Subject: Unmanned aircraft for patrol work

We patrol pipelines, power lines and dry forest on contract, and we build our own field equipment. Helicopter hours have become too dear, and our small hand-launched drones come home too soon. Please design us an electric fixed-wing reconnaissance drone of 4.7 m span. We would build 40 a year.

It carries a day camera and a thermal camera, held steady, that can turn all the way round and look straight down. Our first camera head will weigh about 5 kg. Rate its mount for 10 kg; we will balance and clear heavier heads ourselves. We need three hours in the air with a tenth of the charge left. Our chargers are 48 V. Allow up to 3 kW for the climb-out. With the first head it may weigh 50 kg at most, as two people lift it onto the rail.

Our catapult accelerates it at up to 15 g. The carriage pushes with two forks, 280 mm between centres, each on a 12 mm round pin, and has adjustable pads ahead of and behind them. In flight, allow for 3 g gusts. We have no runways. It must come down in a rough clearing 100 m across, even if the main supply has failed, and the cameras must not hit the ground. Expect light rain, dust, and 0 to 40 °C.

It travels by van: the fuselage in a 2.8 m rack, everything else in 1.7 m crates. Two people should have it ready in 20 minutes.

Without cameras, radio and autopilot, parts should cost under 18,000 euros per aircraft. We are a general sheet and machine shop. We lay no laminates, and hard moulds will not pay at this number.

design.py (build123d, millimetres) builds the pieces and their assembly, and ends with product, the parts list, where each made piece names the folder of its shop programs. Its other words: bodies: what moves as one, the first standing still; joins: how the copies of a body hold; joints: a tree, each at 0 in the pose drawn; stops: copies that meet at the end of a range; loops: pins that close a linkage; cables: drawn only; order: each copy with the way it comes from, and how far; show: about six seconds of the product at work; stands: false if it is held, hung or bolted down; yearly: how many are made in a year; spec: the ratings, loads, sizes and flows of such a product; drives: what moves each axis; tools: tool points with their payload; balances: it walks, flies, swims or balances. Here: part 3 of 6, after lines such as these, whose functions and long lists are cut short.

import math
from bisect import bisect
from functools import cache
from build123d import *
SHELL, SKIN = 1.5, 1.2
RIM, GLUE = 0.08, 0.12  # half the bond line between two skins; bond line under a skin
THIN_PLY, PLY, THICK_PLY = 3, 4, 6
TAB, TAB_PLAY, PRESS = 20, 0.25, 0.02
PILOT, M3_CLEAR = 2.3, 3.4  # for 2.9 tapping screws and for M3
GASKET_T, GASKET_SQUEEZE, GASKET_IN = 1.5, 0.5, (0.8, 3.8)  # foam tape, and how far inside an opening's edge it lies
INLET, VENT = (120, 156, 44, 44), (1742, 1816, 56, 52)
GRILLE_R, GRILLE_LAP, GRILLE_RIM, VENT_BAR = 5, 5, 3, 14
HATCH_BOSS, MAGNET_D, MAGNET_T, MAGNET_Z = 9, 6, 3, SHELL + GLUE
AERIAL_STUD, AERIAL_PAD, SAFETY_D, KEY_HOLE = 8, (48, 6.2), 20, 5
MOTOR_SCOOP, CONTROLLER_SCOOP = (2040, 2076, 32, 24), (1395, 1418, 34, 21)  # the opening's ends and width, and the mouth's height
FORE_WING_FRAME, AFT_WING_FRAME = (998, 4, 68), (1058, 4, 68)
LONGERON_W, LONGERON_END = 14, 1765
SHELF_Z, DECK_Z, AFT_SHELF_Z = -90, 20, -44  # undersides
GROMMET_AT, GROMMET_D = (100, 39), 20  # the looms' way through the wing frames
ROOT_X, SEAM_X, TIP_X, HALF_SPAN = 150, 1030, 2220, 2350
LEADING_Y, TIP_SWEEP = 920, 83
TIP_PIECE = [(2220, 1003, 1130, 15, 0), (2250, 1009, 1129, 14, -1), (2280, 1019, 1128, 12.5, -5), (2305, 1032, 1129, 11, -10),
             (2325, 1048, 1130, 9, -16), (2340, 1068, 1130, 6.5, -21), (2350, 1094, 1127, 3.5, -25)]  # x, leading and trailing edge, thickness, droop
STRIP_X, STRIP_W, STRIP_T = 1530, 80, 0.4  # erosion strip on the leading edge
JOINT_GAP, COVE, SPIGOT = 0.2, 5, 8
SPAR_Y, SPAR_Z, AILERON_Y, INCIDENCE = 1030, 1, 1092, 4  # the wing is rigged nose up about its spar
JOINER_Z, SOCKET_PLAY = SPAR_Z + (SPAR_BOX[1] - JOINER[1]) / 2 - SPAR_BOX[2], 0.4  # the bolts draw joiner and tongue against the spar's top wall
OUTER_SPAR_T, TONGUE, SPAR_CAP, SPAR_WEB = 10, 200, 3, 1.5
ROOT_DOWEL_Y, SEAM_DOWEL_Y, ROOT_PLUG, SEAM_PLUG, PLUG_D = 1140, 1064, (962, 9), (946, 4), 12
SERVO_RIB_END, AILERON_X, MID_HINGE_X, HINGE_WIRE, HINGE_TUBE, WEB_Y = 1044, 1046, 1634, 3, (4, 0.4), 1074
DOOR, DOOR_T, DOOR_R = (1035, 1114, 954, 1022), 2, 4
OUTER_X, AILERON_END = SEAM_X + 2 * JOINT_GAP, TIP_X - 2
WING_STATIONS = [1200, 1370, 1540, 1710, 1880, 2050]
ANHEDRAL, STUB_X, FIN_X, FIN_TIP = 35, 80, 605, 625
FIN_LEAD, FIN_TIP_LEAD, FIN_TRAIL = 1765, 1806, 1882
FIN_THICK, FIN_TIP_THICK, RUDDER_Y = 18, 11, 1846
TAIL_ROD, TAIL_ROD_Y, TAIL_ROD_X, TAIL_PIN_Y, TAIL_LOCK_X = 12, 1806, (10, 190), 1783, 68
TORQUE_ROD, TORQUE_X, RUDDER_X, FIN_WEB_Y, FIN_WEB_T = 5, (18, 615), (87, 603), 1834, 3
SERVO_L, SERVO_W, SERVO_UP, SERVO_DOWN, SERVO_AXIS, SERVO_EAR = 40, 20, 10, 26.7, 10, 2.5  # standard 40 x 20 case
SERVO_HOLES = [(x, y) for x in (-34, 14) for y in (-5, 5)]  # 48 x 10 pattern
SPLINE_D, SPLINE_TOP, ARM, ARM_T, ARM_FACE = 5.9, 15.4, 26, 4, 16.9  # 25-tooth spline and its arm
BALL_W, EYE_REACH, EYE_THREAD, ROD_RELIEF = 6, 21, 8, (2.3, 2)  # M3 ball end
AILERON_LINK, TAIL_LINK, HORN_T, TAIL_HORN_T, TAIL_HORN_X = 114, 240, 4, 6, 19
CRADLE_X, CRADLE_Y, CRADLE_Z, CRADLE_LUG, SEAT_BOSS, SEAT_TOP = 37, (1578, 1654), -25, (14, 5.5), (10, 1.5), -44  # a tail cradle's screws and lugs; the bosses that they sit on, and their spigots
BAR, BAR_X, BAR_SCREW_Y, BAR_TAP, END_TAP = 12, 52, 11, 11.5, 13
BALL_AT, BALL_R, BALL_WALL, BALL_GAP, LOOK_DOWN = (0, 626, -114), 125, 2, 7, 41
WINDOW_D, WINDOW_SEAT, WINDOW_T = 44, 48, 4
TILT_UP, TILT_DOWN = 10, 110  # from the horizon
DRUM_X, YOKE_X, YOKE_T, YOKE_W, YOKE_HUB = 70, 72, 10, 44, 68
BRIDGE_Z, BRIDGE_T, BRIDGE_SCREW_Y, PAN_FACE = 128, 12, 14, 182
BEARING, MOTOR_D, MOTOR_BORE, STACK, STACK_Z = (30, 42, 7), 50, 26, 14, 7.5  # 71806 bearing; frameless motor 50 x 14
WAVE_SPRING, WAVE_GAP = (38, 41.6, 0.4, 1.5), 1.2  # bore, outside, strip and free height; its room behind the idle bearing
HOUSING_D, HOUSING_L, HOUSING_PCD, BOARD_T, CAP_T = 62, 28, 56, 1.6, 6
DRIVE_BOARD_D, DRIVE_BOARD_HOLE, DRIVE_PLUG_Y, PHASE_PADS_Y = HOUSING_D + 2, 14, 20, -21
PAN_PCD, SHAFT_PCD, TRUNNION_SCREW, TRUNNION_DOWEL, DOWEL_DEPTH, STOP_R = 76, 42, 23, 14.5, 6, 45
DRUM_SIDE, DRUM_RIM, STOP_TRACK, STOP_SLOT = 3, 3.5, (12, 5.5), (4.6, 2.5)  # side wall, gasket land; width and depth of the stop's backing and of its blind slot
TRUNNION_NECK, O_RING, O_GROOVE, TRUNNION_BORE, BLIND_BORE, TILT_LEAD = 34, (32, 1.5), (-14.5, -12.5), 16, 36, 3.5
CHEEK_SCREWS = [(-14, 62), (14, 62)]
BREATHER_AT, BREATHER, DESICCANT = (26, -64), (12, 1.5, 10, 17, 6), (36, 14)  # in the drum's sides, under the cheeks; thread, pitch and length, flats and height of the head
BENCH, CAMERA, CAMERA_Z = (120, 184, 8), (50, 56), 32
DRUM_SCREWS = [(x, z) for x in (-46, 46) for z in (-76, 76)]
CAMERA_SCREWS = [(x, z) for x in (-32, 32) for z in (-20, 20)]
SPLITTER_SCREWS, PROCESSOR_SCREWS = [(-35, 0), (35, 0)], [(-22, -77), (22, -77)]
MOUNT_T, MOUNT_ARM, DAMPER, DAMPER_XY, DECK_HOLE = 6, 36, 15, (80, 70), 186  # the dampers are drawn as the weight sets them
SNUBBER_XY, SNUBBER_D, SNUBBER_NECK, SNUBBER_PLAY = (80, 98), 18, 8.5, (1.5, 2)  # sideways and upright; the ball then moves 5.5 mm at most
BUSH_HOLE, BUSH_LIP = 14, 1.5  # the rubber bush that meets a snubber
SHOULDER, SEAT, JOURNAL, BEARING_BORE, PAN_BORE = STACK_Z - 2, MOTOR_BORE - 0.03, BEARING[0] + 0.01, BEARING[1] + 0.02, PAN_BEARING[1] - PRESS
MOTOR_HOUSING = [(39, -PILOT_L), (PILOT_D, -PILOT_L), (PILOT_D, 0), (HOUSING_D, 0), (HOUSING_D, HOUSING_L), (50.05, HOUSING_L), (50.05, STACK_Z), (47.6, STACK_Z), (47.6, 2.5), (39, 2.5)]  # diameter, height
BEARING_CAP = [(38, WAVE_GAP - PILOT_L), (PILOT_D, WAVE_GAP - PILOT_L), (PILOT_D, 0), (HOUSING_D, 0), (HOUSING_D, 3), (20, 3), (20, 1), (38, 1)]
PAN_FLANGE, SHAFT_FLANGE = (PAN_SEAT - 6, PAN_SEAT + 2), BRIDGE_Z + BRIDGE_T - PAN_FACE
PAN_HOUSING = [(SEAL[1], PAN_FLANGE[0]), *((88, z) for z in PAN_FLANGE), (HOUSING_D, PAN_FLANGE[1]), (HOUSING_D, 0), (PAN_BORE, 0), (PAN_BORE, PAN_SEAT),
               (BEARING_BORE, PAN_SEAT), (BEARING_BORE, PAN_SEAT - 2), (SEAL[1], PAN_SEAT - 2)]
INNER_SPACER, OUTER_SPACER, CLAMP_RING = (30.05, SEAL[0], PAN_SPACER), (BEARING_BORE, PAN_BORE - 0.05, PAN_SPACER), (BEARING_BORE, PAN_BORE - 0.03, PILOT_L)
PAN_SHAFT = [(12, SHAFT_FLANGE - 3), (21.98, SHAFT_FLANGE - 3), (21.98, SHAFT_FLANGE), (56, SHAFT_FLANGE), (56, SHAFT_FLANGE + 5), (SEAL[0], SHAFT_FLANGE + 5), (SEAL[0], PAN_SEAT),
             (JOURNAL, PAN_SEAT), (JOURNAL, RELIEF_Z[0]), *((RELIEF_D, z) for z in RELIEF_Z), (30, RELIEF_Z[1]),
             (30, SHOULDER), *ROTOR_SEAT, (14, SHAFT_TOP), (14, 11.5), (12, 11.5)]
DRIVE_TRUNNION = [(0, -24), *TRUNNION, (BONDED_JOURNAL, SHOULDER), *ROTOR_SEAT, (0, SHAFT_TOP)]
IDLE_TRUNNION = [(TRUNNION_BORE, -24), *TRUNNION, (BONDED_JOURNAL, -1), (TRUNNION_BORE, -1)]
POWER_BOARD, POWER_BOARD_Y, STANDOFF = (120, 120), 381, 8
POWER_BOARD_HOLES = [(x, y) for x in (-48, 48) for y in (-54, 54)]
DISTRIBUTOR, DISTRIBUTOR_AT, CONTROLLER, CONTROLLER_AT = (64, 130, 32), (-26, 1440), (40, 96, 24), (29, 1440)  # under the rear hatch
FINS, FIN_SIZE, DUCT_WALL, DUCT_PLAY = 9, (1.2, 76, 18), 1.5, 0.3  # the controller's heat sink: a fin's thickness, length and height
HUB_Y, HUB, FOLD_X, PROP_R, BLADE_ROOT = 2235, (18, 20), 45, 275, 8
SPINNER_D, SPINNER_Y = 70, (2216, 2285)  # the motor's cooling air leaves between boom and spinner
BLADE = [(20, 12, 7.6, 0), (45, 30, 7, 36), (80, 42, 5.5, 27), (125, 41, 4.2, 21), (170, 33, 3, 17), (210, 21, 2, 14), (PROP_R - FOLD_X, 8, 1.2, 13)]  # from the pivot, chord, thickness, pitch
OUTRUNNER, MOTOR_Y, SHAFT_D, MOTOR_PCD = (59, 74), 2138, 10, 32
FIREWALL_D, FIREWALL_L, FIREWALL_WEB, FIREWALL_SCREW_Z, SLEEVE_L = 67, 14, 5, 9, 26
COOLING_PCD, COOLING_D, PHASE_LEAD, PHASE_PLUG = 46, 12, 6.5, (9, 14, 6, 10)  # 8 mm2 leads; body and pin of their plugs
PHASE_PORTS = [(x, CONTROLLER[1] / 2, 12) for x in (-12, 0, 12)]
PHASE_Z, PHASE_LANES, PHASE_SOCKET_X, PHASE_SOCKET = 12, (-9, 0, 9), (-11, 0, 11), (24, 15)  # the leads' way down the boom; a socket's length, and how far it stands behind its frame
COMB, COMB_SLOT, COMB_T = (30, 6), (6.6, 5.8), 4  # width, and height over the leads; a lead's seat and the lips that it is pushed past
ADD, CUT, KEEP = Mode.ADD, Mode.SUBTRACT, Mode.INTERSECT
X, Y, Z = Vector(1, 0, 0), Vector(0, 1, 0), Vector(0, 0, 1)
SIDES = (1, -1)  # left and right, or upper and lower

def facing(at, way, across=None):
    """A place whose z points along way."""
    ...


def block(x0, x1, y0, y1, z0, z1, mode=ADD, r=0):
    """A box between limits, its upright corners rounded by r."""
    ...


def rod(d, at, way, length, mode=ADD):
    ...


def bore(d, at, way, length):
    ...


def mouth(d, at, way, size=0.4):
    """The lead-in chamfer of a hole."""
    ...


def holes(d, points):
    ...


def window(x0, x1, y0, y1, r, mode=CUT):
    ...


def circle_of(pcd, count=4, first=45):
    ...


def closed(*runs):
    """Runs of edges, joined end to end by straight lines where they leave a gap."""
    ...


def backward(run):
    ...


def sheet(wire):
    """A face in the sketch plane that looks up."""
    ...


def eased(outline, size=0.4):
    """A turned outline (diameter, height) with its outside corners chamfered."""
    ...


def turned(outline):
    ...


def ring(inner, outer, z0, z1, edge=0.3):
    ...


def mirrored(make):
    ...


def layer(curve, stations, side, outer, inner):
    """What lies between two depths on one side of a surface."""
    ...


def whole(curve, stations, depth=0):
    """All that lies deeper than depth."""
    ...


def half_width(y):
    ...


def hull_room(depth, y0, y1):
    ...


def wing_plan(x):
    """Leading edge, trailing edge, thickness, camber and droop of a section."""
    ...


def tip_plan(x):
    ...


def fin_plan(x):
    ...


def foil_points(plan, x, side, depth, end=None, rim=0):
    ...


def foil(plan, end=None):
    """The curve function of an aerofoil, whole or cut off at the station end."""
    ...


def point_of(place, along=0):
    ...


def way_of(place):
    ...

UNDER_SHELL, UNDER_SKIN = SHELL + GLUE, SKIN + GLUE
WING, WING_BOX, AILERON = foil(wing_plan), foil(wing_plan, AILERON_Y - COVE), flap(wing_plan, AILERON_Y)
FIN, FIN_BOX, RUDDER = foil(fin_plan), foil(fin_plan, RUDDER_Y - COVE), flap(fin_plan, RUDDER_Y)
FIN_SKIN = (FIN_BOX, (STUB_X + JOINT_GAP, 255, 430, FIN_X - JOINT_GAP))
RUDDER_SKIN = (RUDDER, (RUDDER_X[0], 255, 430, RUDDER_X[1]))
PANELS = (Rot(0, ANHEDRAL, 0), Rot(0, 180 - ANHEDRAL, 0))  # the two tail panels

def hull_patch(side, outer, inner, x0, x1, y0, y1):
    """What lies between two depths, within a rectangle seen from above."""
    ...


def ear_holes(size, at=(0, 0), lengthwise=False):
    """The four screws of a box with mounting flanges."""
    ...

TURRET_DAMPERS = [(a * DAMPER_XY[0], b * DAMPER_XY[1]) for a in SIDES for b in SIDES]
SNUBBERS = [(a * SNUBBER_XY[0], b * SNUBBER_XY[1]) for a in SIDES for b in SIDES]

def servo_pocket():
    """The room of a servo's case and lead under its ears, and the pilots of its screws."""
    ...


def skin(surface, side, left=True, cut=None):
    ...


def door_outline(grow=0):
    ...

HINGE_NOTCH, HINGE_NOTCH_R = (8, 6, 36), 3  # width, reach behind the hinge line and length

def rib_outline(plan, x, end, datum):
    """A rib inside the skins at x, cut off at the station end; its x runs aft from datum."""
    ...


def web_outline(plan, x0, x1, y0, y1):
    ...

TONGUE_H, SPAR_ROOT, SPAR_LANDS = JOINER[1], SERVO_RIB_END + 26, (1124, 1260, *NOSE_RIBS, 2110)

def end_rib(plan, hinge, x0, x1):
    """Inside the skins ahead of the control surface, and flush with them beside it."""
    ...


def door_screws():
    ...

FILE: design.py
def make_left_servo_rib():
    """The outer panel's root rib, with the frame that carries the servo door."""
    x0, x1, y0, y1 = DOOR
    with BuildPart() as part:
        end_rib(wing_plan, AILERON_Y, OUTER_X, SERVO_RIB_END)
        sill = layer(WING_BOX, (OUTER_X + 1, x1 + 10), -1, UNDER_SKIN + 0.02, DOOR_T + 2.5)
        add(sill & Solid.make_box(x1 + 8 - SERVO_RIB_END + 2, y1 - y0 + 10.5, 30, Plane((SERVO_RIB_END - 2, y0 - 8, -30))))
        for place in door_screws():
            rod(HATCH_BOSS, point_of(place, -DOOR_T - 0.5), -way_of(place), 7)
        add(layer(WING_BOX, (OUTER_X - 1, x1 + 10), -1, -1, DOOR_T + 0.03) & Solid.extrude(door_outline(), Z * -40), mode=CUT)
        block(SERVO_RIB_END + 1, x1 - 10, y0 + 3, y1 - 1.5, -30, 0, CUT, 2)
        for place in door_screws():
            bore(4, place.position, -way_of(place), 8.5)
        with BuildSketch(Plane.YZ.offset(OUTER_X)):
            with Locations((SPAR_Y, JOINER_Z)):
                Rectangle(OUTER_SPAR_T + 0.2, TONGUE_H + 0.2)
            for d, at in ((PLUG_D + 0.1, SEAM_PLUG), (6.1, (SEAM_DOWEL_Y, 0)), (HINGE_WIRE + 0.1, (AILERON_Y, 0))):
                with Locations(at):
                    Circle(d / 2)
            window(966, 1012, -3, 13, 6, ADD)
            window(1104, 1136, -3.5, 3.5, 3, ADD)
        extrude(amount=SERVO_RIB_END - OUTER_X, mode=CUT)
        bore(8, (OUTER_X, AILERON_Y, 0), X, 6)  # for pliers, to draw the hinge wire
    return part.part


def make_right_servo_rib():
    return mirrored(make_left_servo_rib)


AILERON_BALL_X = AILERON_X + HORN_T + BALL_W / 2
AILERON_SERVO = Vector(AILERON_BALL_X + BALL_W / 2 + ARM_FACE, AILERON_Y - AILERON_LINK, 0)


def make_left_servo_door():
    x, y, _ = AILERON_SERVO
    with BuildPart() as part:
        block(x, x + 10, y - 19, y + 39, -30, SERVO_W / 2)
        add(whole(WING_BOX, (DOOR[0], DOOR[1]), DOOR_T / 2), mode=KEEP)
        with Locations(facing(AILERON_SERVO, -X, -Y)):
            servo_pocket()
        add(layer(WING_BOX, (OUTER_X, DOOR[1] + 5), -1, 0, DOOR_T) & Solid.extrude(door_outline(-0.3), Z * -40))
        block(x - ARM_FACE - 1, x - ARM_FACE + ARM_T + 1, y - 14, y + 14, -30, 0, CUT, 2)  # the arm's slot
        for place in door_screws():
            bore(3.4, point_of(place, 1), -way_of(place), 4)
    return part.part


def make_right_servo_door():
    return mirrored(make_left_servo_door)


def make_left_wing_tip():
    with BuildPart() as part:
        add(whole(foil(tip_plan), tuple(row[0] for row in TIP_PIECE)))
        add(whole(foil(wing_plan, AILERON_Y - COVE - 2), (TIP_X - SPIGOT, TIP_X + 2), UNDER_SKIN))
        bore(HINGE_WIRE + 0.1, (TIP_X, AILERON_Y, 0), X, 10)
        mouth(HINGE_WIRE + 0.1, (TIP_X, AILERON_Y, 0), X, 0.8)
    return part.part


def make_right_wing_tip():
    return mirrored(make_left_wing_tip)


def make_left_erosion_strip():
    """Wraps the leading edge; its inner end is rounded."""
    stations = (STRIP_X - 10, *WING_STATIONS[3:], TIP_X - 1)
    edge = [(x, wing_plan(x)[0] + STRIP_W) for x in (TIP_X, 2050, 1880, 1780, STRIP_X + 150)]
    def wrap(x, depth):
        lower, upper = (foil_points(wing_plan, x, side, depth, wing_plan(x)[0] + STRIP_W + 6) for side in (-1, 1))
        return [Edge.make_spline(lower[::-1] + upper[1:], parameters=list(range(33)))]
    with BuildPart() as part:
        add(Solid.make_loft([closed(wrap(x, -GLUE - STRIP_T), backward(wrap(x, -GLUE))) for x in stations]))
        with BuildSketch():
            with BuildLine():
                Spline(*edge, (STRIP_X + 40, edge[-1][1] - 28), (STRIP_X, LEADING_Y + 20))
                Polyline((STRIP_X, LEADING_Y + 20), (STRIP_X, LEADING_Y - 10), (TIP_X, LEADING_Y - 10), edge[0])
            make_face()
        extrude(amount=40, both=True, mode=KEEP)
    return part.part


def make_right_erosion_strip():
    return mirrored(make_left_erosion_strip)


def flap_outline(curve, x, hinge):
    """A control surface's rib, about its hinge."""
    flat = Plane((x, hinge, 0), x_dir=Y, z_dir=X)
    return sheet(flat.to_local_coords(closed(curve(x, 1, UNDER_SKIN, 0), backward(curve(x, -1, UNDER_SKIN, 0)))))


def flap_rib(curve, x, hinge, hole, thickness):
    with BuildPart() as part:
        with BuildSketch():
            add(flap_outline(curve, x + thickness, hinge))
            holes(hole, [(0, 0)])
        extrude(amount=thickness)
    return part.part


HORN_RIB_X, HINGE_RIB_T = AILERON_X + HORN_T, 5
HINGE_RIBS = (MID_HINGE_X - HINGE_NOTCH[0] / 2 - HINGE_RIB_T, MID_HINGE_X + HINGE_NOTCH[0] / 2)


def make_aileron_horn():
    """Closes the aileron's root; its lever hangs below, beside the skins."""
    with BuildPart() as part:
        with BuildSketch():
            add(flap_outline(AILERON, HORN_RIB_X, AILERON_Y))
            Polygon((3.7, -ARM - 2.5), (20, -4), (2, -4), (2, -16), (-3.3, 3 - ARM), align=None)
            with Locations((0, -ARM)):
                Circle(4.5)
            holes(HINGE_WIRE + 0.05, [(0, 0)])
            holes(3, [(0, -ARM)])
        extrude(amount=HORN_T)
    return part.part


def make_aileron_root_rib():
    return flap_rib(AILERON, HORN_RIB_X, AILERON_Y, HINGE_TUBE[0] + 0.1, HINGE_RIB_T)


def make_aileron_hinge_rib():
    return flap_rib(AILERON, HINGE_RIBS[1], AILERON_Y, HINGE_TUBE[0] + 0.1, HINGE_RIB_T)


def make_aileron_tip_rib():
    return flap_rib(AILERON, AILERON_END - HINGE_RIB_T, AILERON_Y, HINGE_TUBE[0] + 0.1, HINGE_RIB_T)


HINGE_TUBE_X, HINGE_TUBE_L = (HORN_RIB_X, HINGE_RIBS[1]), AILERON_END - HINGE_RIBS[1]


def make_hinge_tube():
    """Guides the hinge wire through the closed aileron, and is its bearing."""
    d, wall = HINGE_TUBE
    with BuildPart() as part:
        rod(d, (0, 0, 0), X, HINGE_TUBE_L)
        bore(d - 2 * wall, (0, 0, 0), X, HINGE_TUBE_L)
    return part.part


def make_hinge_bracket():
    """About the hinge line; its foot is bonded to the rear web."""
    foot, half = WEB_Y + THIN_PLY - AILERON_Y, HINGE_NOTCH[0] / 2 - 0.4
    with BuildPart() as part:
        block(-16, 16, foot, foot + 3, -7, 7)
        block(-half, half, foot, 0, -4, 4)
        rod(8, (-half, 0, 0), X, 2 * half)
        bore(HINGE_WIRE + 0.2, (-half, 0, 0), X, 2 * half)
        for side in SIDES:
            mouth(HINGE_WIRE + 0.2, (side * half, 0, 0), X * -side, 0.6)
    return part.part


WIRE_X, WIRE_POINT = (SEAM_X + JOINT_GAP, TIP_X + 10 - JOINT_GAP), 0.7


def make_hinge_wire():
    with BuildPart() as part:
        rod(HINGE_WIRE, (WIRE_X[0], 0, 0), X, WIRE_X[1] - WIRE_X[0])
        chamfer(part.edges().filter_by(GeomType.CIRCLE), WIRE_POINT)
    return part.part


def pushrod_outline(link):
    half = link / 2 - EYE_REACH
    root, width = ROD_RELIEF
    end = [(5, half), (root, half), (root, half + width), (3, half + width), (3, half + EYE_THREAD), (0, half + EYE_THREAD)]
    return eased([(d, -z) for d, z in end[::-1]] + end, 0.3)


def pushrod(link):
    with BuildPart() as part:
        turned(pushrod_outline(link))
    return part.part


def make_aileron_pushrod():
    return pushrod(AILERON_LINK)


def make_tail_pushrod():
    return pushrod(TAIL_LINK)


# ======== Tail

def on_tail(y):
    """At a station of each panel, with z on its upper side."""
    return [PANELS[0] * Pos(0, y, 0), PANELS[1] * Pos(0, y, 0) * Rot(180, 0, 0)]


def make_fin_skin_a():
    """On top of the left panel, and under the right one."""
    return skin(FIN_SKIN, 1)


def make_fin_skin_b():
    return skin(FIN_SKIN, -1)


def make_ruddervator_skin_a():
    return skin(RUDDER_SKIN, 1)


def make_ruddervator_skin_b():
    return skin(RUDDER_SKIN, -1)

FIN_RIB_END, FIN_WEB_END = STUB_X + JOINT_GAP + 6, FIN_X - SPIGOT - 0.2


def tail_bores(x0, length, rod_play, pin_play):
    for d, y in ((TAIL_ROD + rod_play, TAIL_ROD_Y), (6 + pin_play, TAIL_PIN_Y), (TORQUE_ROD + 0.2, RUDDER_Y)):
        bore(d, (x0, y, 0), X, length)


def make_tail_stub():
    with BuildPart() as part:
        add(whole(FIN, (40, STUB_X)))
        add(PANELS[0].inverse() * hull_room(-GLUE, FIN_LEAD, FIN_TRAIL), mode=CUT)
        tail_bores(30, STUB_X, 0.2, 0.2)
        mouth(TAIL_ROD + 0.2, (STUB_X, TAIL_ROD_Y, 0), -X, 0.6)
        mouth(TORQUE_ROD + 0.2, (STUB_X, RUDDER_Y, 0), -X, 0.6)
        bore(3.2, (TAIL_LOCK_X, TAIL_ROD_Y, -15), Z, 30)
        for side in SIDES:
            bore(7, (TAIL_LOCK_X, TAIL_ROD_Y, side * (TAIL_ROD / 2 + 2)), Z * side, 5)
    return part.part


def make_fin_root_rib():
    with BuildPart() as part:
        end_rib(fin_plan, RUDDER_Y, STUB_X + JOINT_GAP, FIN_RIB_END)
        tail_bores(STUB_X, 10, 0.1, 0.1)
    return part.part


def make_fin_rib():
    with BuildPart() as part:
        with BuildSketch():
            add(rib_outline(fin_plan, TAIL_ROD_X[1], FIN_WEB_Y, TAIL_ROD_Y))
            holes(TAIL_ROD + 0.1, [(0, 0)])
        extrude(amount=THIN_PLY)
    return part.part


def make_fin_web():
    with BuildPart() as part:
        with BuildSketch():
            add(web_outline(fin_plan, FIN_RIB_END, FIN_WEB_END, FIN_WEB_Y, FIN_WEB_Y + FIN_WEB_T))
        extrude(amount=FIN_WEB_T)
    return part.part


def make_fin_tip():
    with BuildPart() as part:
        add(whole(FIN, (FIN_X, FIN_TIP)))
        with BuildSketch():
            window(FIN_X - 30, FIN_TIP - 0.2, FIN_TIP_LEAD - 4, FIN_TRAIL + 1, 12, ADD)
        extrude(amount=20, both=True, mode=KEEP)
        add(whole(foil(fin_plan, RUDDER_Y - COVE - 2), (FIN_X - SPIGOT, FIN_X + 2), UNDER_SKIN))
        bore(TORQUE_ROD + 0.2, (FIN_X, RUDDER_Y, 0), X, TORQUE_X[1] - FIN_X + 0.5)
        mouth(TORQUE_ROD + 0.2, (FIN_X, RUDDER_Y, 0), X, 0.6)
    return part.part


def make_ruddervator_root_rib():
    return flap_rib(RUDDER, RUDDER_X[0], RUDDER_Y, TORQUE_ROD + 0.1, 12)


def make_ruddervator_tip_rib():
    return flap_rib(RUDDER, RUDDER_X[1] - HINGE_RIB_T, RUDDER_Y, TORQUE_ROD + 0.1, HINGE_RIB_T)


def make_tail_rod():
    with BuildPart() as part:
        rod(TAIL_ROD, (TAIL_ROD_X[0], 0, 0), X, TAIL_ROD_X[1] - TAIL_ROD_X[0])
        bore(3, (TAIL_LOCK_X, 0, -TAIL_ROD), Z, 2 * TAIL_ROD)
    return part.part


ROD_FLAT = (7, 2)  # length, and distance from the axis


def make_torque_rod():
    with BuildPart() as part:
        rod(TORQUE_ROD, (TORQUE_X[0], 0, 0), X, TORQUE_X[1] - TORQUE_X[0])
        block(TORQUE_X[0], TORQUE_X[0] + ROD_FLAT[0], -5, 5, -5, -ROD_FLAT[1], CUT)
    return part.part


HORN_HUB, HORN_NECK, HORN_MOUTH, HORN_PLAY, HORN_CUP, HORN_KEEPER_T = 16, 9, 1, 0.3, 22, 2


def make_tail_horn():
    """Its hub lies in a cup of the saddle, where the torque rod finds its countersunk bore."""
    with BuildPart() as part:
        with BuildSketch():
            Circle(HORN_HUB / 2)
            with Locations((0, ARM / 2)):
                SlotCenterToCenter(ARM, HORN_NECK, rotation=90)
            holes(TORQUE_ROD + 0.02, [(0, 0)])
            holes(3, [(0, ARM)])
        extrude(amount=TAIL_HORN_T)
        mouth(TORQUE_ROD + 0.02, (0, 0, TAIL_HORN_T), -Z, HORN_MOUTH)
        bore(3, (0, 0, TAIL_HORN_T / 2), -Y, HORN_HUB)
    return part.part


def make_horn_keeper():
    """Closes the cup behind the horn."""
    with BuildPart() as part:
        ring(TORQUE_ROD + 1.5, HORN_CUP, 0, HORN_KEEPER_T)
    return part.part


def comb(y, foot):
    """Holds the three phase leads to the middle of the boom, 8 mm and more from the tail's cranks, rods and horns."""
    (width, rise), (seat, lips) = COMB, COMB_SLOT
    with BuildSketch(Plane.XZ.offset(-y)) as section:
        window(-width / 2, width / 2, PHASE_Z - 9, PHASE_Z + rise, 2, ADD)
        window(-8, 8, foot, PHASE_Z, 0, ADD)
        holes(seat, [(x, PHASE_Z) for x in PHASE_LANES])
        for x in PHASE_LANES:
            window(x - lips / 2, x + lips / 2, PHASE_Z, PHASE_Z + rise, 0)
    extrude(section.sketch, COMB_T / 2, both=True)


def make_tail_saddle():
    """Sockets for both tail rods and bearings for both torque rods, on pads that bridge the shells' seam.
    A cup holds each horn on its axis, and a tube leads the key from the shell to its set screw."""
    y0, y1, cup, horn = LONGERON_END + 7, RUDDER_Y + 12, TAIL_HORN_X - HORN_PLAY, TAIL_HORN_X + TAIL_HORN_T + HORN_PLAY
    screw_x, hinges = TAIL_HORN_X + TAIL_HORN_T / 2, on_tail(RUDDER_Y)
    with BuildPart() as part:
        block(-80, 80, y0, y1, -50, 14)
        add(hull_room(UNDER_SHELL + 4, y0, y1), mode=CUT)
        block(-VENT[2] / 2 - GRILLE_LAP - 1, VENT[2] / 2 + GRILLE_LAP + 1, y0 - 1, y1 + 1, -60, -20, CUT)
        for panel in PANELS:
            with Locations(panel):
                rod(TAIL_ROD + 6, (0, TAIL_ROD_Y, 0), X, 80)
                rod(TORQUE_ROD + 7, (horn, RUDDER_Y, 0), X, 50)
                block(horn, 80, y0 + 10, RUDDER_Y, -2.5, 2.5)
        for place in hinges:
            with Locations(place):
                rod(HORN_CUP, (cup, 0, 0), X, horn + 3 - cup)
                block(cup + 0.1, horn + 3, -6, 6, -70, -HORN_HUB / 2)
        add(hull_room(UNDER_SHELL, y0, y1), mode=KEEP)
        comb(TAIL_ROD_Y, -4)
        for panel in PANELS:
            with Locations(panel):
                bore(TAIL_ROD + 0.2, (TAIL_ROD_X[0], TAIL_ROD_Y, 0), X, 80)
                bore(TORQUE_ROD + 0.2, (0, RUDDER_Y, 0), X, 80)
        for place in hinges:
            with Locations(place):
                bore(HORN_HUB + 0.4, (cup - 1, 0, 0), X, horn + 1 - cup)
                bore(KEY_HOLE - 1, (screw_x, 0, 0), -Z, 70)
            with Locations(*(place * Rot(a, 0, 0) for a in (-28, 0, 28))):
                block(cup - 1, horn, -HORN_NECK / 2 - HORN_PLAY, HORN_NECK / 2 + HORN_PLAY, 0, HORN_CUP, CUT)
    return part.part


TAIL_SERVO = PANELS[0] * facing((TAIL_HORN_X + ARM_FACE, RUDDER_Y - TAIL_LINK, 0), -X, -Y)


def make_left_tail_cradle():
    """Its two screws point up at the rear hatch, through which it comes out with its servo."""
    (lug, thick), (boss, spigot) = CRADLE_LUG, SEAT_BOSS
    with BuildPart() as part:
        with Locations(TAIL_SERVO):
            block(-40, 20, -14, 14, -16, 0)
        block(CRADLE_X - lug / 2, CRADLE_X + lug / 2, CRADLE_Y[0] - lug / 2, CRADLE_Y[1] + lug / 2, CRADLE_Z - thick, CRADLE_Z, r=lug / 2 - 1)
        with Locations(TAIL_SERVO):
            servo_pocket()
        for y in CRADLE_Y:
            bore(M3_CLEAR, (CRADLE_X, y, CRADLE_Z), -Z, thick)
            bore(boss + 0.4, (CRADLE_X, y, CRADLE_Z - thick), Z, spigot)
    return part.part


def make_right_tail_cradle():
    return mirrored(make_left_tail_cradle)


SEAT_Z = CRADLE_Z - CRADLE_LUG[1] + SEAT_BOSS[1]


def make_tail_servo_seat():
    """Bonded into the belly: a rib and two bosses under each cradle, and two bridges, each with a comb for the phase leads."""
    (y0, y1), (boss, _) = CRADLE_Y, SEAT_BOSS
    with BuildPart() as part:
        for side in SIDES:
            block(side * (CRADLE_X - 1.5), side * (CRADLE_X + 1.5), y0, y1, -100, SEAT_TOP)
        for y in CRADLE_Y:
            block(-CRADLE_X, CRADLE_X, y - COMB_T / 2, y + COMB_T / 2, SEAT_TOP - 10, SEAT_TOP)
            comb(y, SEAT_TOP - 1)
            for side in SIDES:
                rod(boss, (side * CRADLE_X, y, SEAT_Z), -Z, 70)
                bore(4, (side * CRADLE_X, y, SEAT_Z), -Z, 8)
        add(hull_room(UNDER_SHELL + 1, y0 - boss, y1 + boss), mode=KEEP)
        for x in (-CRADLE_X, CRADLE_X):
            add(hull_patch(-1, UNDER_SHELL, UNDER_SHELL + 2, x - boss, x + boss, y0 - boss, y1 + boss))
    return part.part


# ======== Propulsion

def firewall_outline():
    """The motor stands on z = 0, and z points forward."""
    return eased([(16, 0), (FIREWALL_D, 0), (FIREWALL_D, FIREWALL_L), (58.4, FIREWALL_L), (58.4, FIREWALL_WEB), (16, FIREWALL_WEB)])


def sleeve_outline():
    """Its shoulder takes the thrust."""
    rear, front = (round(2 * (half_width(MOTOR_Y - z) - UNDER_SHELL) - 0.05, 1) for z in (0, SLEEVE_L))
    return eased([(FIREWALL_D + 0.05, 0), (rear, 0), (front, SLEEVE_L), (FIREWALL_D - 3, SLEEVE_L), (FIREWALL_D - 3, FIREWALL_L), (FIREWALL_D + 0.05, FIREWALL_L)])


MOTOR_SCREWS = circle_of(MOTOR_PCD, first=22.5)


def firewall_holes():
    return [(4.5, p) for p in MOTOR_SCREWS] + [(COOLING_D, p) for p in circle_of(COOLING_PCD, 8)]


def make_motor_mount():
    with BuildPart() as part:
        turned(firewall_outline())
        for d, (x, y) in firewall_holes():
            bore(d, (x, y, 0), Z, FIREWALL_WEB)
        for x, y in circle_of(56):
            bore(4, (x, y, FIREWALL_SCREW_Z), (x, y, 0), 10)
    return part.part


def make_boom_sleeve():
    """Bonded between the shells over 5900 mm2; it spreads the motor's loads, and gives its screws metal to bear on."""
    with BuildPart() as part:
        turned(sleeve_outline())
        for x, y in circle_of(56):
            bore(4.5, (x, y, FIREWALL_SCREW_Z), (x, y, 0), 12)
    return part.part


SHAFT_END = HUB_Y + HUB[0] / 2 + 14


def make_motor_stator():
    d, length = OUTRUNNER
    with BuildPart() as part:
        turned([(SHAFT_D + 0.1, 0), (SHAFT_D + 0.1, -60), (22, -60), (22, -56), (d - 10, -56), (d - 10, -14), (d - 4, -12), (d - 4, -8), (38, 0)])
        rod(15.9, (0, 0, 0), Z, 2)
        bore(SHAFT_D + 0.1, (0, 0, -1), Z, 4)
        for x, y in MOTOR_SCREWS:
            bore(4, (x, y, 0), -Z, 8)
    return part.part


def make_motor_rotor():
    """The bell turns in the open end of the boom, and the shaft leaves at its closed end."""
    (d, length), end, shaft = OUTRUNNER, MOTOR_Y - SHAFT_END, SHAFT_D - 0.02
    with BuildPart() as part:
        turned([(0, end), (SHAFT_D - 1.2, end), (shaft, end + 0.6), (shaft, -length), (d - 12, -length), (d, 8 - length), (d, -14.5), (d - 9, -14.5), (d - 9, -64), (14, -64),
                (14, -60.1), (shaft, -60.1), (shaft, 1), (0, 1)])
        for x, y in circle_of(34, 6):
            bore(11, (x, y, -length), Z, 12)
        bore(3, (0, -SHAFT_D, MOTOR_Y - HUB_Y), Y, 2 * SHAFT_D)
        bore(4, (0, 0, end), Z, 10)
    return part.part


def make_motor_controller():
    """Sealed, with its leads at both ends and fins on top."""
    (width, length, height), (thick, reach, rise) = CONTROLLER, FIN_SIZE
    with BuildPart() as part:
        add(flanged_box(CONTROLLER, True))
        for k in range(FINS):
            x = (k / (FINS - 1) - 0.5) * (width - thick)
            block(x - thick / 2, x + thick / 2, length / 2 - 3 - reach, length / 2 - 3, height, height + rise)
        for port in PHASE_PORTS:
            bore(PHASE_PLUG[2], port, -Y, PHASE_PLUG[3] + 0.5)
    return part.part


def make_cooling_duct():
    """Leads the scoop's air down and through the controller's fins, at 13 m/s in the climb: 0.7 K/W, or 42 K at the 60 W of full power. The air leaves by the vent grille.
    Its feet lie under the controller's screws."""
    (width, length, height), wall, (x, y), floor = CONTROLLER, DUCT_WALL, CONTROLLER_AT, AFT_SHELF_Z + PLY
    half, front, rear, riser = width / 2 + DUCT_PLAY, y - length / 2, y + length / 2, CONTROLLER_SCOOP[1]
    flange, top, roof = floor + 3, floor + height + DUCT_PLAY, floor + height + FIN_SIZE[2] + DUCT_PLAY
    with BuildPart() as part:
        block(x - half - wall, x + half + wall, front, riser + wall, top, 150, r=3)
        add(hull_room(SHELL + 0.5, front, riser), mode=KEEP)
        block(x - half - wall, x + half + wall, front + 3, rear, top, roof + wall)
        for side in SIDES:
            block(x + side * half, x + side * (half + wall), front + 3, rear, flange, top)
            for end, edge in ((-1, front), (1, rear)):
                block(x + side * half, x + side * (half + wall), edge - end * 4, edge + end * 8, flange, flange + 8)
                block(x + side * (half - 11), x + side * half, edge + end * DUCT_PLAY, edge + end * 8, flange, flange + wall)
        block(x - half, x + half, front + wall, riser, top, 150, CUT, 1.5)
        block(x - half, x + half, front + 6, rear, top, roof, CUT)
        for px, py in ear_holes(CONTROLLER, CONTROLLER_AT, True):
            bore(M3_CLEAR, (px, py, flange), Z, wall)
    return part.part


def make_phase_plug():
    d, length, pin_d, pin_l = PHASE_PLUG
    with BuildPart() as part:
        turned(eased([(0, -pin_l), (pin_d, -pin_l), (pin_d, 0), (d, 0), (d, length), (0, length)]))
    return part.part


def make_phase_socket():
    """Its mouth lies on z = 0."""
    (d, _, pin_d, pin_l), length = PHASE_PLUG, PHASE_SOCKET[0]
    with BuildPart() as part:
        turned(eased([(0, -length), (d, -length), (d, 0), (pin_d, 0), (pin_d, -pin_l - 0.5), (0, -pin_l - 0.5)]))
    return part.part


SHOULDER_SCREW = (6, HUB[1], 5, 9.5)  # ISO 7379: its ground shoulder, as long as the hub is thick, and its thread
FORK, FORK_HOLE, BLADE_HOLE = BLADE_ROOT + 0.3, SHOULDER_SCREW[0] + 0.02, SHOULDER_SCREW[0] + 0.05
FORK_FLOOR, HUB_END = FOLD_X - BLADE_ROOT, FOLD_X + 7


def make_propeller_hub():
    """Its z is the shaft; the floor of each fork stops the blade, folded and open."""
    with BuildPart() as part:
        with BuildSketch(Plane.XZ):
            RectangleRounded(2 * HUB_END, HUB[0], 5)
        extrude(amount=HUB[1] / 2, both=True)
        for side in SIDES:
            block(side * FORK_FLOOR, side * (HUB_END + 1), -FORK / 2, FORK / 2, -HUB[0], HUB[0], CUT)
        bore(SHAFT_D, (0, 0, -HUB[0]), Z, 2 * HUB[0])
        mouth(SHAFT_D, (0, 0, HUB[0] / 2), -Z)
        for d, x in ((FORK_HOLE, -FOLD_X), (3 - PRESS, 0), (FORK_HOLE, FOLD_X)):
            bore(d, (x, -HUB[1], 0), Y, 2 * HUB[1])
    return part.part


def make_blade():
    """About its pivot, folded along y; open, it pushes when it turns about +y. The bronze bush in its root is drawn in one piece with it"""
    def section(y, chord, thick, pitch):
        faces = [[Edge.make_three_point_arc((-side * chord / 2, side * 0.3), (0, side * thick / 2), (side * chord / 2, side * 0.3))] for side in SIDES]
        return facing((0, y, 0), Y, Z) * Rot(0, 0, -pitch) * closed(*faces)
    with BuildPart() as part:
        with BuildSketch():
            Circle(BLADE_ROOT)
            window(0, BLADE_ROOT, -BLADE_ROOT, 1, 0, ADD)
            Polygon((-BLADE_ROOT, 0), (BLADE_ROOT, 0), (2, 27), (-2, 27), (-BLADE_ROOT, 10), align=None)
            holes(BLADE_HOLE, [(0, 0)])
        extrude(amount=BLADE_ROOT / 2, both=True)
        add(Solid.make_loft([section(*row) for row in BLADE]))
    return part.part


SHOULDER_HEAD, SHOULDER_NECK = (10, 4.5), (3.9, 2.4)


def make_blade_bolt():
    """The blade and both cheeks of the fork bear on its shoulder, whose end lies on z = 0; the nut draws up against that end, and leaves the blade free."""
    (d, length, size, reach), (head, height), (neck, relief) = SHOULDER_SCREW, SHOULDER_HEAD, SHOULDER_NECK
    with BuildPart() as part:
        turned(eased([(0, -reach), (size, -reach), (size, -relief), (neck, -relief), (neck, 0), (d, 0), (d, length), (head, length), (head, length + height), (0, length + height)], 0.2))
        hex_socket(3, length + height, 2.4)
    return part.part


def make_spinner():
    """Its z is the shaft, and z = 0 the hub's middle."""
    base, tip, r = SPINNER_Y[0] - HUB_Y, SPINNER_Y[1] - HUB_Y, SPINNER_D / 2
    with BuildPart() as part:
        for wall, mode in ((0, ADD), (2, CUT)):
            with BuildSketch(Plane.XZ):
                with Locations((0, HUB[0] / 2)):
                    Ellipse(r - wall, tip - HUB[0] / 2 - wall)
                window(0, r, HUB[0] / 2, tip, 0, KEEP)
                window(0, r - wall, base, HUB[0] / 2, 0, ADD)
            revolve(axis=Axis.Z, mode=mode)
        rod(16, (0, 0, HUB[0] / 2), Z, tip - HUB[0] / 2 - 2)
        bore(SHAFT_D + 0.2, (0, 0, 0), Z, SHAFT_END - HUB_Y + 0.5)
        bore(4.3, (0, 0, 0), Z, tip)
        bore(7.6, (0, 0, SHAFT_END - HUB_Y + 5), Z, tip)
        block(-r - 1, r + 1, -HUB[1] / 2 - 0.2, HUB[1] / 2 + 0.2, base, HUB[0] / 2, CUT)
    return part.part


# ======== Camera turret

def housing_holes(d, z0, length):
    for x, y in circle_of(HOUSING_PCD):
        bore(d, (x, y, z0), Z, length)


def make_motor_housing():
    with BuildPart() as part:
        turned(eased(MOTOR_HOUSING, 0.3))
        housing_holes(3.2, 0, HOUSING_L)
    return part.part


def make_bearing_cap():
    with BuildPart() as part:
        turned(eased(BEARING_CAP, 0.3))
        housing_holes(3.2, 0, 3)
    return part.part


PAN_TAP_DEPTH = 12


def make_pan_housing():
    with BuildPart() as part:
        turned(eased(PAN_HOUSING))
        housing_holes(3, -PAN_TAP_DEPTH, PAN_TAP_DEPTH)
        for x, y in circle_of(PAN_PCD):
            bore(4, (x, y, PAN_FLANGE[0]), Z, PAN_FLANGE[1] - PAN_FLANGE[0])
    return part.part


def spacer_outline(inner, outer, height):
    return eased([(inner, 0), (outer, 0), (outer, height), (inner, height)], 0.3)


def spacer(sizes):
    with BuildPart() as part:
        turned(spacer_outline(*sizes))
    return part.part


def make_inner_spacer():
    """Faced to the length of the outer spacer, so that the ring nut closes the pair's own preload."""
    return spacer(INNER_SPACER)


def make_outer_spacer():
    return spacer(OUTER_SPACER)


def make_clamp_ring():
    """Holds the pan bearings' outer rings down, and centres the motor housing."""
    return spacer(CLAMP_RING)


def make_pan_shaft():
    with BuildPart() as part:
        turned(eased(PAN_SHAFT))
        for x, y in circle_of(SHAFT_PCD):
            bore(4, (x, y, SHAFT_FLANGE), Z, 5)
    return part.part


def trunnion(outline, blind=False):
    """Two dowels put it on the bench's axis."""
    with BuildPart() as part:
        turned(eased(outline))
        with BuildSketch(Plane.XY.offset(O_GROOVE[0])):
            Circle(TRUNNION_NECK)
            Circle(O_RING[0] / 2, mode=CUT)
        extrude(amount=O_GROOVE[1] - O_GROOVE[0], mode=CUT)
        if blind:
            bore(TRUNNION_BORE, (0, 0, -24), Z, BLIND_BORE)
            add(Solid.make_cone(TRUNNION_BORE / 2, 0, 0.3 * TRUNNION_BORE, Plane((0, 0, BLIND_BORE - 24))), mode=CUT)
        for side in SIDES:
            bore(4.5, (0, side * TRUNNION_SCREW, -22), Z, 4)
            bore(3.02, (0, side * TRUNNION_DOWEL, -22), Z, DOWEL_DEPTH)
    return part.part


def make_drive_trunnion():
    return trunnion(DRIVE_TRUNNION, blind=True)


def make_idle_trunnion():
    return trunnion(IDLE_TRUNNION)


def make_drive_cap():
    """Covers a drive board; the slip ring sits in its middle."""
    with BuildPart() as part:
        ring(12.6, DRIVE_BOARD_D, 0, CAP_T, 0.5)
        bore(49, (0, 0, 0), Z, CAP_T - 1.5)
        housing_holes(3.2, 0, CAP_T)
        housing_holes(6, CAP_T - 3, 3)
        block(-5, 5, 20, HOUSING_D, 0, CAP_T - 1.5, CUT)  # the cable's way
    return part.part


def make_drive_board():
    with BuildPart() as part:
        with BuildSketch():
            Circle(DRIVE_BOARD_D / 2)
            holes(DRIVE_BOARD_HOLE, [(0, 0)])
            holes(3.2, circle_of(HOUSING_PCD))
        extrude(amount=BOARD_T)
    return part.part


def make_turret_mount():
    with BuildPart() as part:
        with BuildSketch() as outline:
            Circle(52)
            for corner in TURRET_DAMPERS[:2]:
                SlotCenterPoint((0, 0), corner, MOUNT_ARM)
            fillet([v for v in outline.vertices() if math.hypot(v.X, v.Y) < 53 and min(abs(v.X), abs(v.Y)) > 1], 12)
            for damper_at, snubber_at in zip(TURRET_DAMPERS, SNUBBERS):
                SlotCenterPoint((Vector(damper_at) + Vector(snubber_at)) / 2, snubber_at, BUSH_HOLE + 14)
            holes(HOUSING_D + 2.5, [(0, 0)])
            window(-6, 6, -HOUSING_D / 2 - 11, 0, 4)  # for the pan drive's lead
            holes(4.5, circle_of(PAN_PCD))
            holes(6.6, TURRET_DAMPERS)
            holes(BUSH_HOLE, SNUBBERS)
        extrude(amount=MOUNT_T)
    return part.part


SNUBBER_FOOT, SNUBBER_H = DAMPER - BUSH_LIP - SNUBBER_PLAY[1], DAMPER + MOUNT_T + BUSH_LIP + SNUBBER_PLAY[1]
SNUBBER = [(6.4, 0), (SNUBBER_D, 0), (SNUBBER_D, SNUBBER_FOOT), (SNUBBER_NECK, SNUBBER_FOOT), (SNUBBER_NECK, SNUBBER_H), (6.4, SNUBBER_H)]


def make_snubber():
    """In flight the mount floats round its neck; at the launch and the landing its bush meets the neck, the shoulder or the washer."""
    with BuildPart() as part:
        turned(eased(SNUBBER, 0.3))
    return part.part


def make_snubber_bush():
    bore_d, top = SNUBBER_NECK + 2 * SNUBBER_PLAY[0], MOUNT_T + BUSH_LIP
    with BuildPart() as part:
        turned([(bore_d, -BUSH_LIP), (BUSH_HOLE + 1, -BUSH_LIP), (BUSH_HOLE + 2.4, 0), (BUSH_HOLE, 0), (BUSH_HOLE, MOUNT_T), (SNUBBER_D, MOUNT_T), (SNUBBER_D, top), (bore_d, top)])
    return part.part


BRIDGE_MID, YOKE_WINDOW = BRIDGE_Z + BRIDGE_T / 2, (-11, 11, 74, 122)


def make_yoke_arm():
    """Drawn flat about the tilt axis, y up. The driven side's bearing is bonded in; the idle one slides before a wave spring."""
    with BuildPart() as part:
        with BuildSketch() as outline:
            Circle(YOKE_HUB / 2)
            window(-YOKE_W / 2, YOKE_W / 2, 0, BRIDGE_Z + BRIDGE_T, 3, ADD)
            fillet([v for v in outline.vertices() if 20 < v.Y < YOKE_HUB / 2], 12)
            window(*YOKE_WINDOW, 6)
            holes(BEARING_BORE, [(0, 0)])
            holes(3, circle_of(HOUSING_PCD) + CHEEK_SCREWS)
            holes(4 - PRESS, [(0, STOP_R), (0, BRIDGE_MID)])
            holes(4.5, [(side * BRIDGE_SCREW_Y, BRIDGE_MID) for side in SIDES])
        extrude(amount=YOKE_T)
        mouth(BEARING_BORE, (0, 0, YOKE_T), -Z)
    return part.part


CABLE_GROOVE, BRIDGE_HUB, BRIDGE_PILOT, SCREW_WELL = (56, 5, 7), 60, 22, (8, 4.5)
BRIDGE_TAP, BRIDGE_DOWEL_DEPTH = 14, 10


def make_yoke_bridge():
    with BuildPart() as part:
        with BuildSketch() as outline:
            Rectangle(2 * YOKE_X, YOKE_W)
            Circle(BRIDGE_HUB / 2)
            fillet([v for v in outline.vertices() if abs(v.X) < BRIDGE_HUB / 2 - 1], 12)
            holes(BRIDGE_PILOT, [(0, 0)])
            holes(4.5, circle_of(SHAFT_PCD))
        extrude(amount=BRIDGE_T)
        block(-CABLE_GROOVE[0], CABLE_GROOVE[0], -CABLE_GROOVE[1], CABLE_GROOVE[1], 0, CABLE_GROOVE[2], CUT, 4.5)
        for x, y in circle_of(SHAFT_PCD):
            bore(SCREW_WELL[0], (x, y, 0), Z, SCREW_WELL[1])
        for side in SIDES:
            for y, depth in ((-BRIDGE_SCREW_Y, BRIDGE_TAP), (0, BRIDGE_DOWEL_DEPTH), (BRIDGE_SCREW_Y, BRIDGE_TAP)):
                bore(4, (side * YOKE_X, y, BRIDGE_T / 2), X * -side, depth)
    return part.part


def ball_shell(x0, x1, wall=BALL_WALL):
    """The ball's wall between two planes across the tilt axis; a wall of BALL_R fills it."""
    with BuildSketch() as section:
        Circle(BALL_R)
        if wall < BALL_R:
            Circle(BALL_R - wall, mode=CUT)
        window(x0, x1, 0, BALL_R + 1, 0, KEEP)
    revolve(section.sketch, Axis.X)


def ball_reach(*offsets):
    """How far a boss runs before it ends in the ball's wall."""
    return math.sqrt((BALL_R - 0.6) ** 2 - sum(v * v for v in offsets))


def boss_in_ball(d, at, way):
    add(Solid.make_cylinder(d / 2, BALL_R, Plane(origin=at, z_dir=way)) & Solid.make_sphere(BALL_R - BALL_WALL / 2))


def make_cheek():
    face = YOKE_X + YOKE_T
    with BuildPart() as part:
        ball_shell(DRUM_X + 1, BALL_R + 1)
        for y, z in CHEEK_SCREWS:
            boss_in_ball(10, (face, y, z), X)
            bore(3.2, (face, y, z), X, 4)
            bore(6.4, (face + 4, y, z), X, 50)
        block(DRUM_X, face + 0.5, -YOKE_W / 2 - 0.5, YOKE_W / 2 + 0.5, 70, BALL_R, CUT)
        block(DRUM_X, face + 12, -5, 5, 70, BALL_R, CUT)
    return part.part


def drum_half(end):
    """The half that faces forward (-1) or back (1), with a land for the gaskets, a boss for each screw and blind slots for the stop pins."""
    ball_shell(-DRUM_X, DRUM_X)
    with BuildSketch(Plane.XZ) as land:
        Circle(BALL_R - 1)
        Circle(BALL_R - DRUM_RIM, mode=CUT)
        window(1 - DRUM_X, DRUM_X - 1, -BALL_R, BALL_R, 0, KEEP)
    extrude(land.sketch, 4, both=True)
    for side in SIDES:
        rod(2 * ball_reach(DRUM_X), (side * DRUM_X, 0, 0), X * -side, DRUM_SIDE)
        for (width, depth), mode in ((STOP_TRACK, ADD), (STOP_SLOT, CUT)):
            with BuildSketch(Plane.YZ.offset(side * DRUM_X)) as track:
                SlotArc(Edge.make_circle(STOP_R, start_angle=89 - TILT_DOWN, end_angle=91 + TILT_UP), width)
            extrude(track.sketch, depth, dir=X * -side, mode=mode)
    bore(TRUNNION_NECK + 0.4, (-BALL_R, 0, 0), X, 2 * BALL_R)
    block(-BALL_R, BALL_R, end * (GASKET_T - GASKET_SQUEEZE) / 2, end * (BALL_R + 1), -BALL_R - 1, BALL_R + 1, KEEP)
    for x, z in DRUM_SCREWS:
        boss_in_ball(11, (x, end * BENCH[2] / 2, z), Y * end)


def make_drum_gasket():
    """Between the halves, from one trunnion's O-ring to the other's. Drawn flat at its free thickness, y up."""
    edge, floor = DRUM_X - 0.2, DRUM_X - STOP_SLOT[1] - 0.1
    with BuildPart() as part:
        with BuildSketch():
            Circle(BALL_R - 0.2)
            window(-edge, edge, TRUNNION_NECK / 2 + 0.2, BALL_R, 0, KEEP)
            with BuildSketch(mode=Mode.PRIVATE) as inside:
                Circle(BALL_R - DRUM_RIM)
                window(DRUM_SIDE - DRUM_X, DRUM_X - DRUM_SIDE, 0, BALL_R, 0, KEEP)
            add(inside.sketch, mode=CUT)
            for side in SIDES:
                window(side * (DRUM_X - STOP_TRACK[1]), side * edge, STOP_R - STOP_TRACK[0] / 2, STOP_R + STOP_TRACK[0] / 2, 0, ADD)
                window(side * floor, side * BALL_R, STOP_R - STOP_SLOT[0] / 2 - 0.2, STOP_R + STOP_SLOT[0] / 2 + 0.2, 0)
        extrude(amount=GASKET_T)
    return part.part


WINDOW_Y = -ball_reach(WINDOW_SEAT / 2) + 0.2


def make_drum_front():
    with BuildPart() as part:
        drum_half(-1)
        boss_in_ball(WINDOW_SEAT + 8, (0, WINDOW_Y + WINDOW_T + 2, 0), -Y)
        bore(WINDOW_D, (0, -BALL_R, 0), Y, 20)
        bore(WINDOW_SEAT + 0.1, (0, WINDOW_Y + WINDOW_T, 0), -Y, 20)
        for x, z in DRUM_SCREWS:
            bore(2.8, (x, -BENCH[2] / 2, z), -Y, 13)
    return part.part


def make_drum_back():
    """It breathes through a membrane: in a descent of 6 m/s the sides bear 0.4 kPa, and bulge 0.1 mm at the stop pins. A desiccant dries what comes in."""
    with BuildPart() as part:
        drum_half(1)
        bore(BREATHER[0] + 0.2, (DRUM_X, *BREATHER_AT), -X, DRUM_SIDE)
        for x, z in DRUM_SCREWS:
            bore(3.8, (x, 0, z), Y, BALL_R)
            bore(7.6, (x, BENCH[2] / 2 + 4, z), Y, BALL_R)
    return part.part


def make_breather():
    """The face that seals on the wall lies on z = 0."""
    d, _, length, flats, height = BREATHER
    with BuildPart() as part:
        add(nut(d / 2, flats, height - 1.5))
        rod(flats - 2, (0, 0, height - 1.5), Z, 1.5)
        rod(d, (0, 0, 0), -Z, length)
        bore(d / 2, (0, 0, 0), -Z, length)
    return part.part


def camera_screws():
    return [(x, level * CAMERA_Z + z) for level in SIDES for x, z in CAMERA_SCREWS]


def make_optical_bench():
    """Drawn flat, y up; the trunnions' pilots lead into the notches of its edges, and their dowel holes are reamed in line."""
    width, height, thickness = BENCH
    with BuildPart() as part:
        with BuildSketch():
            RectangleRounded(width, height, 14)
            RectangleRounded(CAMERA[0] + 1, CAMERA[1] + 2 * CAMERA_Z + 1, 3.5, mode=CUT)
            for side in SIDES:
                window(side * (width / 2 - 16), side * (width / 2 + 10), -11.2, 11.2, 5)
            holes(3.8, DRUM_SCREWS)
            holes(3, camera_screws())
            holes(3.4, SPLITTER_SCREWS + PROCESSOR_SCREWS)
        extrude(amount=thickness)
        for side in SIDES:
            for level in SIDES:
                bore(4, (side * width / 2, level * TRUNNION_SCREW, thickness / 2), X * -side, END_TAP)
                bore(3 - PRESS, (side * width / 2, level * TRUNNION_DOWEL, thickness / 2), X * -side, DOWEL_DEPTH)
    return part.part


def camera(behind, lens):
    """Its z looks out; the flange's front lies on z = 0."""
    width, height = CAMERA
    with BuildPart() as part:
        block(-width / 2, width / 2, -height / 2, height / 2, -behind, 40, r=4)
        block(-38, 38, -height / 2, height / 2, -3, 0, r=4)
        rod(lens, (0, 0, 40), Z, 29)
        bore(lens - 6, (0, 0, 69), -Z, 3)
        for x, y in CAMERA_SCREWS:
            bore(3.4, (x, y, -3), Z, 3)
    return part.part


def make_day_camera():
    return camera(76, 44)


def make_thermal_camera():
    return camera(84, 48)


def make_beam_splitter():
    """A dichroic plate and two fold mirrors in one cell, on two posts."""
    with BuildPart() as part:
        with BuildSketch(Plane.YZ):
            Polygon((-56, 62), (56, 62), (56, 76), (26, 106), (-26, 106), (-56, 76), align=None)
        extrude(amount=24, both=True)
        block(-39, 39, -4, 4, 62, 68)
        bore(WINDOW_D, (0, 0, 106), -Z, 3)
        for x, y in SPLITTER_SCREWS:
            rod(8, (x, y, 0), Z, 62)
            bore(3, (x, y, 0), Z, 10)
    return part.part


def make_video_processor():
    with BuildPart() as part:
        block(-32, 32, -12, 12, 0, 56, r=3)
        for x, _ in PROCESSOR_SCREWS:
            bore(3, (x, 0, 0), Z, 10)
    return part.part


def plain_ring(inner, outer, z0, z1, edge=0.3):
    with BuildPart() as part:
        ring(inner, outer, z0, z1, edge)
    return part.part


def make_gimbal_stator():
    with BuildPart() as part:
        ring(35, MOTOR_D, 0, STACK, 0.2)
        for z in (-4, STACK):
            ring(37.6, 46.8, z, z + 4, 0.01)
            with Locations((0, 0, z + 2)):
                with PolarLocations(21, 18):
                    Box(8, 0.8, 4, mode=CUT)  # between the coils
    return part.part


def bearing_ring(sizes, outer):
    """The row of balls is drawn as one bead on the inner ring, which runs in the outer ring's raceway"""
    bore_d, outside, width = sizes
    middle, ball = (bore_d + outside) / 2, (outside - bore_d) / 4
    with BuildPart() as part:
        ring(*((middle + 0.1, outside) if outer else (bore_d, middle - 0.1)), 0, width)
        with Locations((0, 0, width / 2)):
            Torus(middle / 2, ball / 2 + 0.03 * outer, mode=CUT if outer else ADD)
    return part.part

def make_wave_spring():
    """Drawn at its free height."""
    inner, outer, strip, height = WAVE_SPRING
    reach = (inner + outer) / 4
    wave = [(x, (height - strip) * (1 + math.cos(math.pi * x / reach)) / 2) for x in (reach * k / 4 for k in range(-5, 6))]
    with BuildPart() as part:
        with BuildSketch(Plane.XZ):
            Polygon(*wave, *((x, z + strip) for x, z in wave[::-1]), align=None)
        extrude(amount=outer, both=True)
        with BuildSketch():
            Circle(outer / 2)
            Circle(inner / 2, mode=CUT)
        extrude(amount=2 * height, both=True, mode=KEEP)
    return part.part


def make_trunnion_seal():
    with BuildPart() as part:
        Torus(sum(O_RING) / 2, O_RING[1] / 2)
    return part.part


def make_grommet():
    with BuildPart() as part:
        turned([(14, -1.2), (21, -1.2), (22.4, 0), (20, 0), (20, 2), (25, 2), (25, 3), (23, 4), (14, 4)])
    return part.part


def make_frame_grommet():
    bore_d, flange, panel = 15, 25, FORE_WING_FRAME[1]
    with BuildPart() as part:
        turned([(bore_d, -1.5), (GROMMET_D + 1, -1.5), (GROMMET_D + 2.4, 0), (GROMMET_D, 0), (GROMMET_D, panel), (flange, panel), (flange, panel + 1), (flange - 2, panel + 2), (bore_d, panel + 2)])
    return part.part


def make_ring_nut():
    with BuildPart() as part:
        ring(BEARING[0], 37, 0, 5)
        with PolarLocations(18.5, 4):
            Box(3, 4, 12, mode=CUT)
    return part.part


SLIP_RING_TOP = HOUSING_L + BOARD_T + CAP_T


def make_slip_ring_stator():
    with BuildPart() as part:
        turned([(5.1, 12), (12.4, 12), (12.4, SLIP_RING_TOP), (22, SLIP_RING_TOP), (22, SLIP_RING_TOP + 6), (0, SLIP_RING_TOP + 6), (0, 33), (5.1, 33)])
    return part.part


def make_slip_ring_rotor():
    with BuildPart() as part:
        turned([(0, 6), (11.2, 6), (11.9, 6.4), (11.9, 11.9), (5, 11.9), (5, 32.9), (0, 32.9)])
    return part.part


# ======== Bought units and standard parts

def make_servo_case():
    """The ears' underside lies on z = 0, and the output on the z axis."""
    with BuildPart() as part:
        block(SERVO_AXIS - SERVO_L, SERVO_AXIS, -SERVO_W / 2, SERVO_W / 2, -SERVO_DOWN, SERVO_UP, r=1.5)
        block(-37, 17, -SERVO_W / 2 + 1, SERVO_W / 2 - 1, 0, SERVO_EAR, r=1.5)
        rod(13, (0, 0, SERVO_UP), Z, 1.6)
        bore(SPLINE_D + 0.1, (0, 0, 0), Z, SPLINE_TOP)
        for x, y in SERVO_HOLES:
            bore(3.2, (x, y, 0), Z, SERVO_EAR)
    return part.part


def make_servo_output():
    with BuildPart() as part:
        rod(SPLINE_D, (0, 0, 0.05), Z, SPLINE_TOP - 0.05)
        bore(3, (0, 0, SPLINE_TOP), -Z, 7)
    return part.part


def make_servo_arm():
    """Reaches along x; its outer face lies on z = 0."""
    with BuildPart() as part:
        with BuildSketch():
            Circle(5.5)
            window(0, ARM + 3.5, -3.5, 3.5, 3.4, ADD)
            holes(3, [(ARM, 0)])
            holes(3.2, [(0, 0)])
        extrude(amount=-ARM_T)
        bore(SPLINE_D, (0, 0, SPLINE_TOP - ARM_FACE), -Z, ARM_T)
    return part.part


def make_ball_end():
    """The ball's bore runs along z, the shank along x."""
    with BuildPart() as part:
        Cylinder(6, 4.5)
        rod(5.8, (4.8, 0, 0), X, EYE_REACH - 4.8)
        bore(3, (EYE_REACH, 0, 0), -X, 10)
        Sphere(4, mode=CUT)
    return part.part


def make_ball():
    with BuildPart() as part:
        Sphere(3.97)
        Box(10, 10, BALL_W, mode=KEEP)
        Hole(1.5)
    return part.part


def flanged_box(size, lengthwise=False, fins=0):
    width, length, height = size
    x, y = width / 2 + 8 * (not lengthwise), length / 2 + 8 * lengthwise
    with BuildPart() as part:
        block(-width / 2, width / 2, -length / 2, length / 2, 0, height, r=3)
        block(-x, x, -y, y, 0, 3, r=3)
        for px, py in ear_holes(size, lengthwise=lengthwise):
            bore(3.2, (px, py, 0), Z, 3)
        for k in range(fins):
            at = (k - (fins - 1) / 2) * (width - 10) / fins
            block(at - 1.2, at + 1.2, -length, length, height - 5, height, CUT)
    return part.part


def plain_box(size, r=3):
    with BuildPart() as part:
        block(-size[0] / 2, size[0] / 2, -size[1] / 2, size[1] / 2, 0, size[2], r=r)
    return part.part


def plain_disc(d, thickness):
    with BuildPart() as part:
        rod(d, (0, 0, 0), Z, thickness)
    return part.part


def make_power_board():
    with BuildPart() as part:
        with BuildSketch():
            Rectangle(*POWER_BOARD)
            holes(3.2, POWER_BOARD_HOLES)
        extrude(amount=BOARD_T)
    return part.part


def make_aerial():
    """A raked blade with a whip; its z points out and its x aft."""
    rake = Vector(0.4, 0, 1)
    with BuildPart() as part:
        add(Solid.make_loft([Pos(rake * z) * Wire([Edge.make_ellipse(a, b)]) for z, a, b in ((0, 20, 13), (25, 20, 15), (55, 15, 12), (76, 8, 6))]))
        rod(6, rake * 70, rake, 62)
        rod(AERIAL_STUD, (0, 0, 0), -Z, 11)
    return part.part
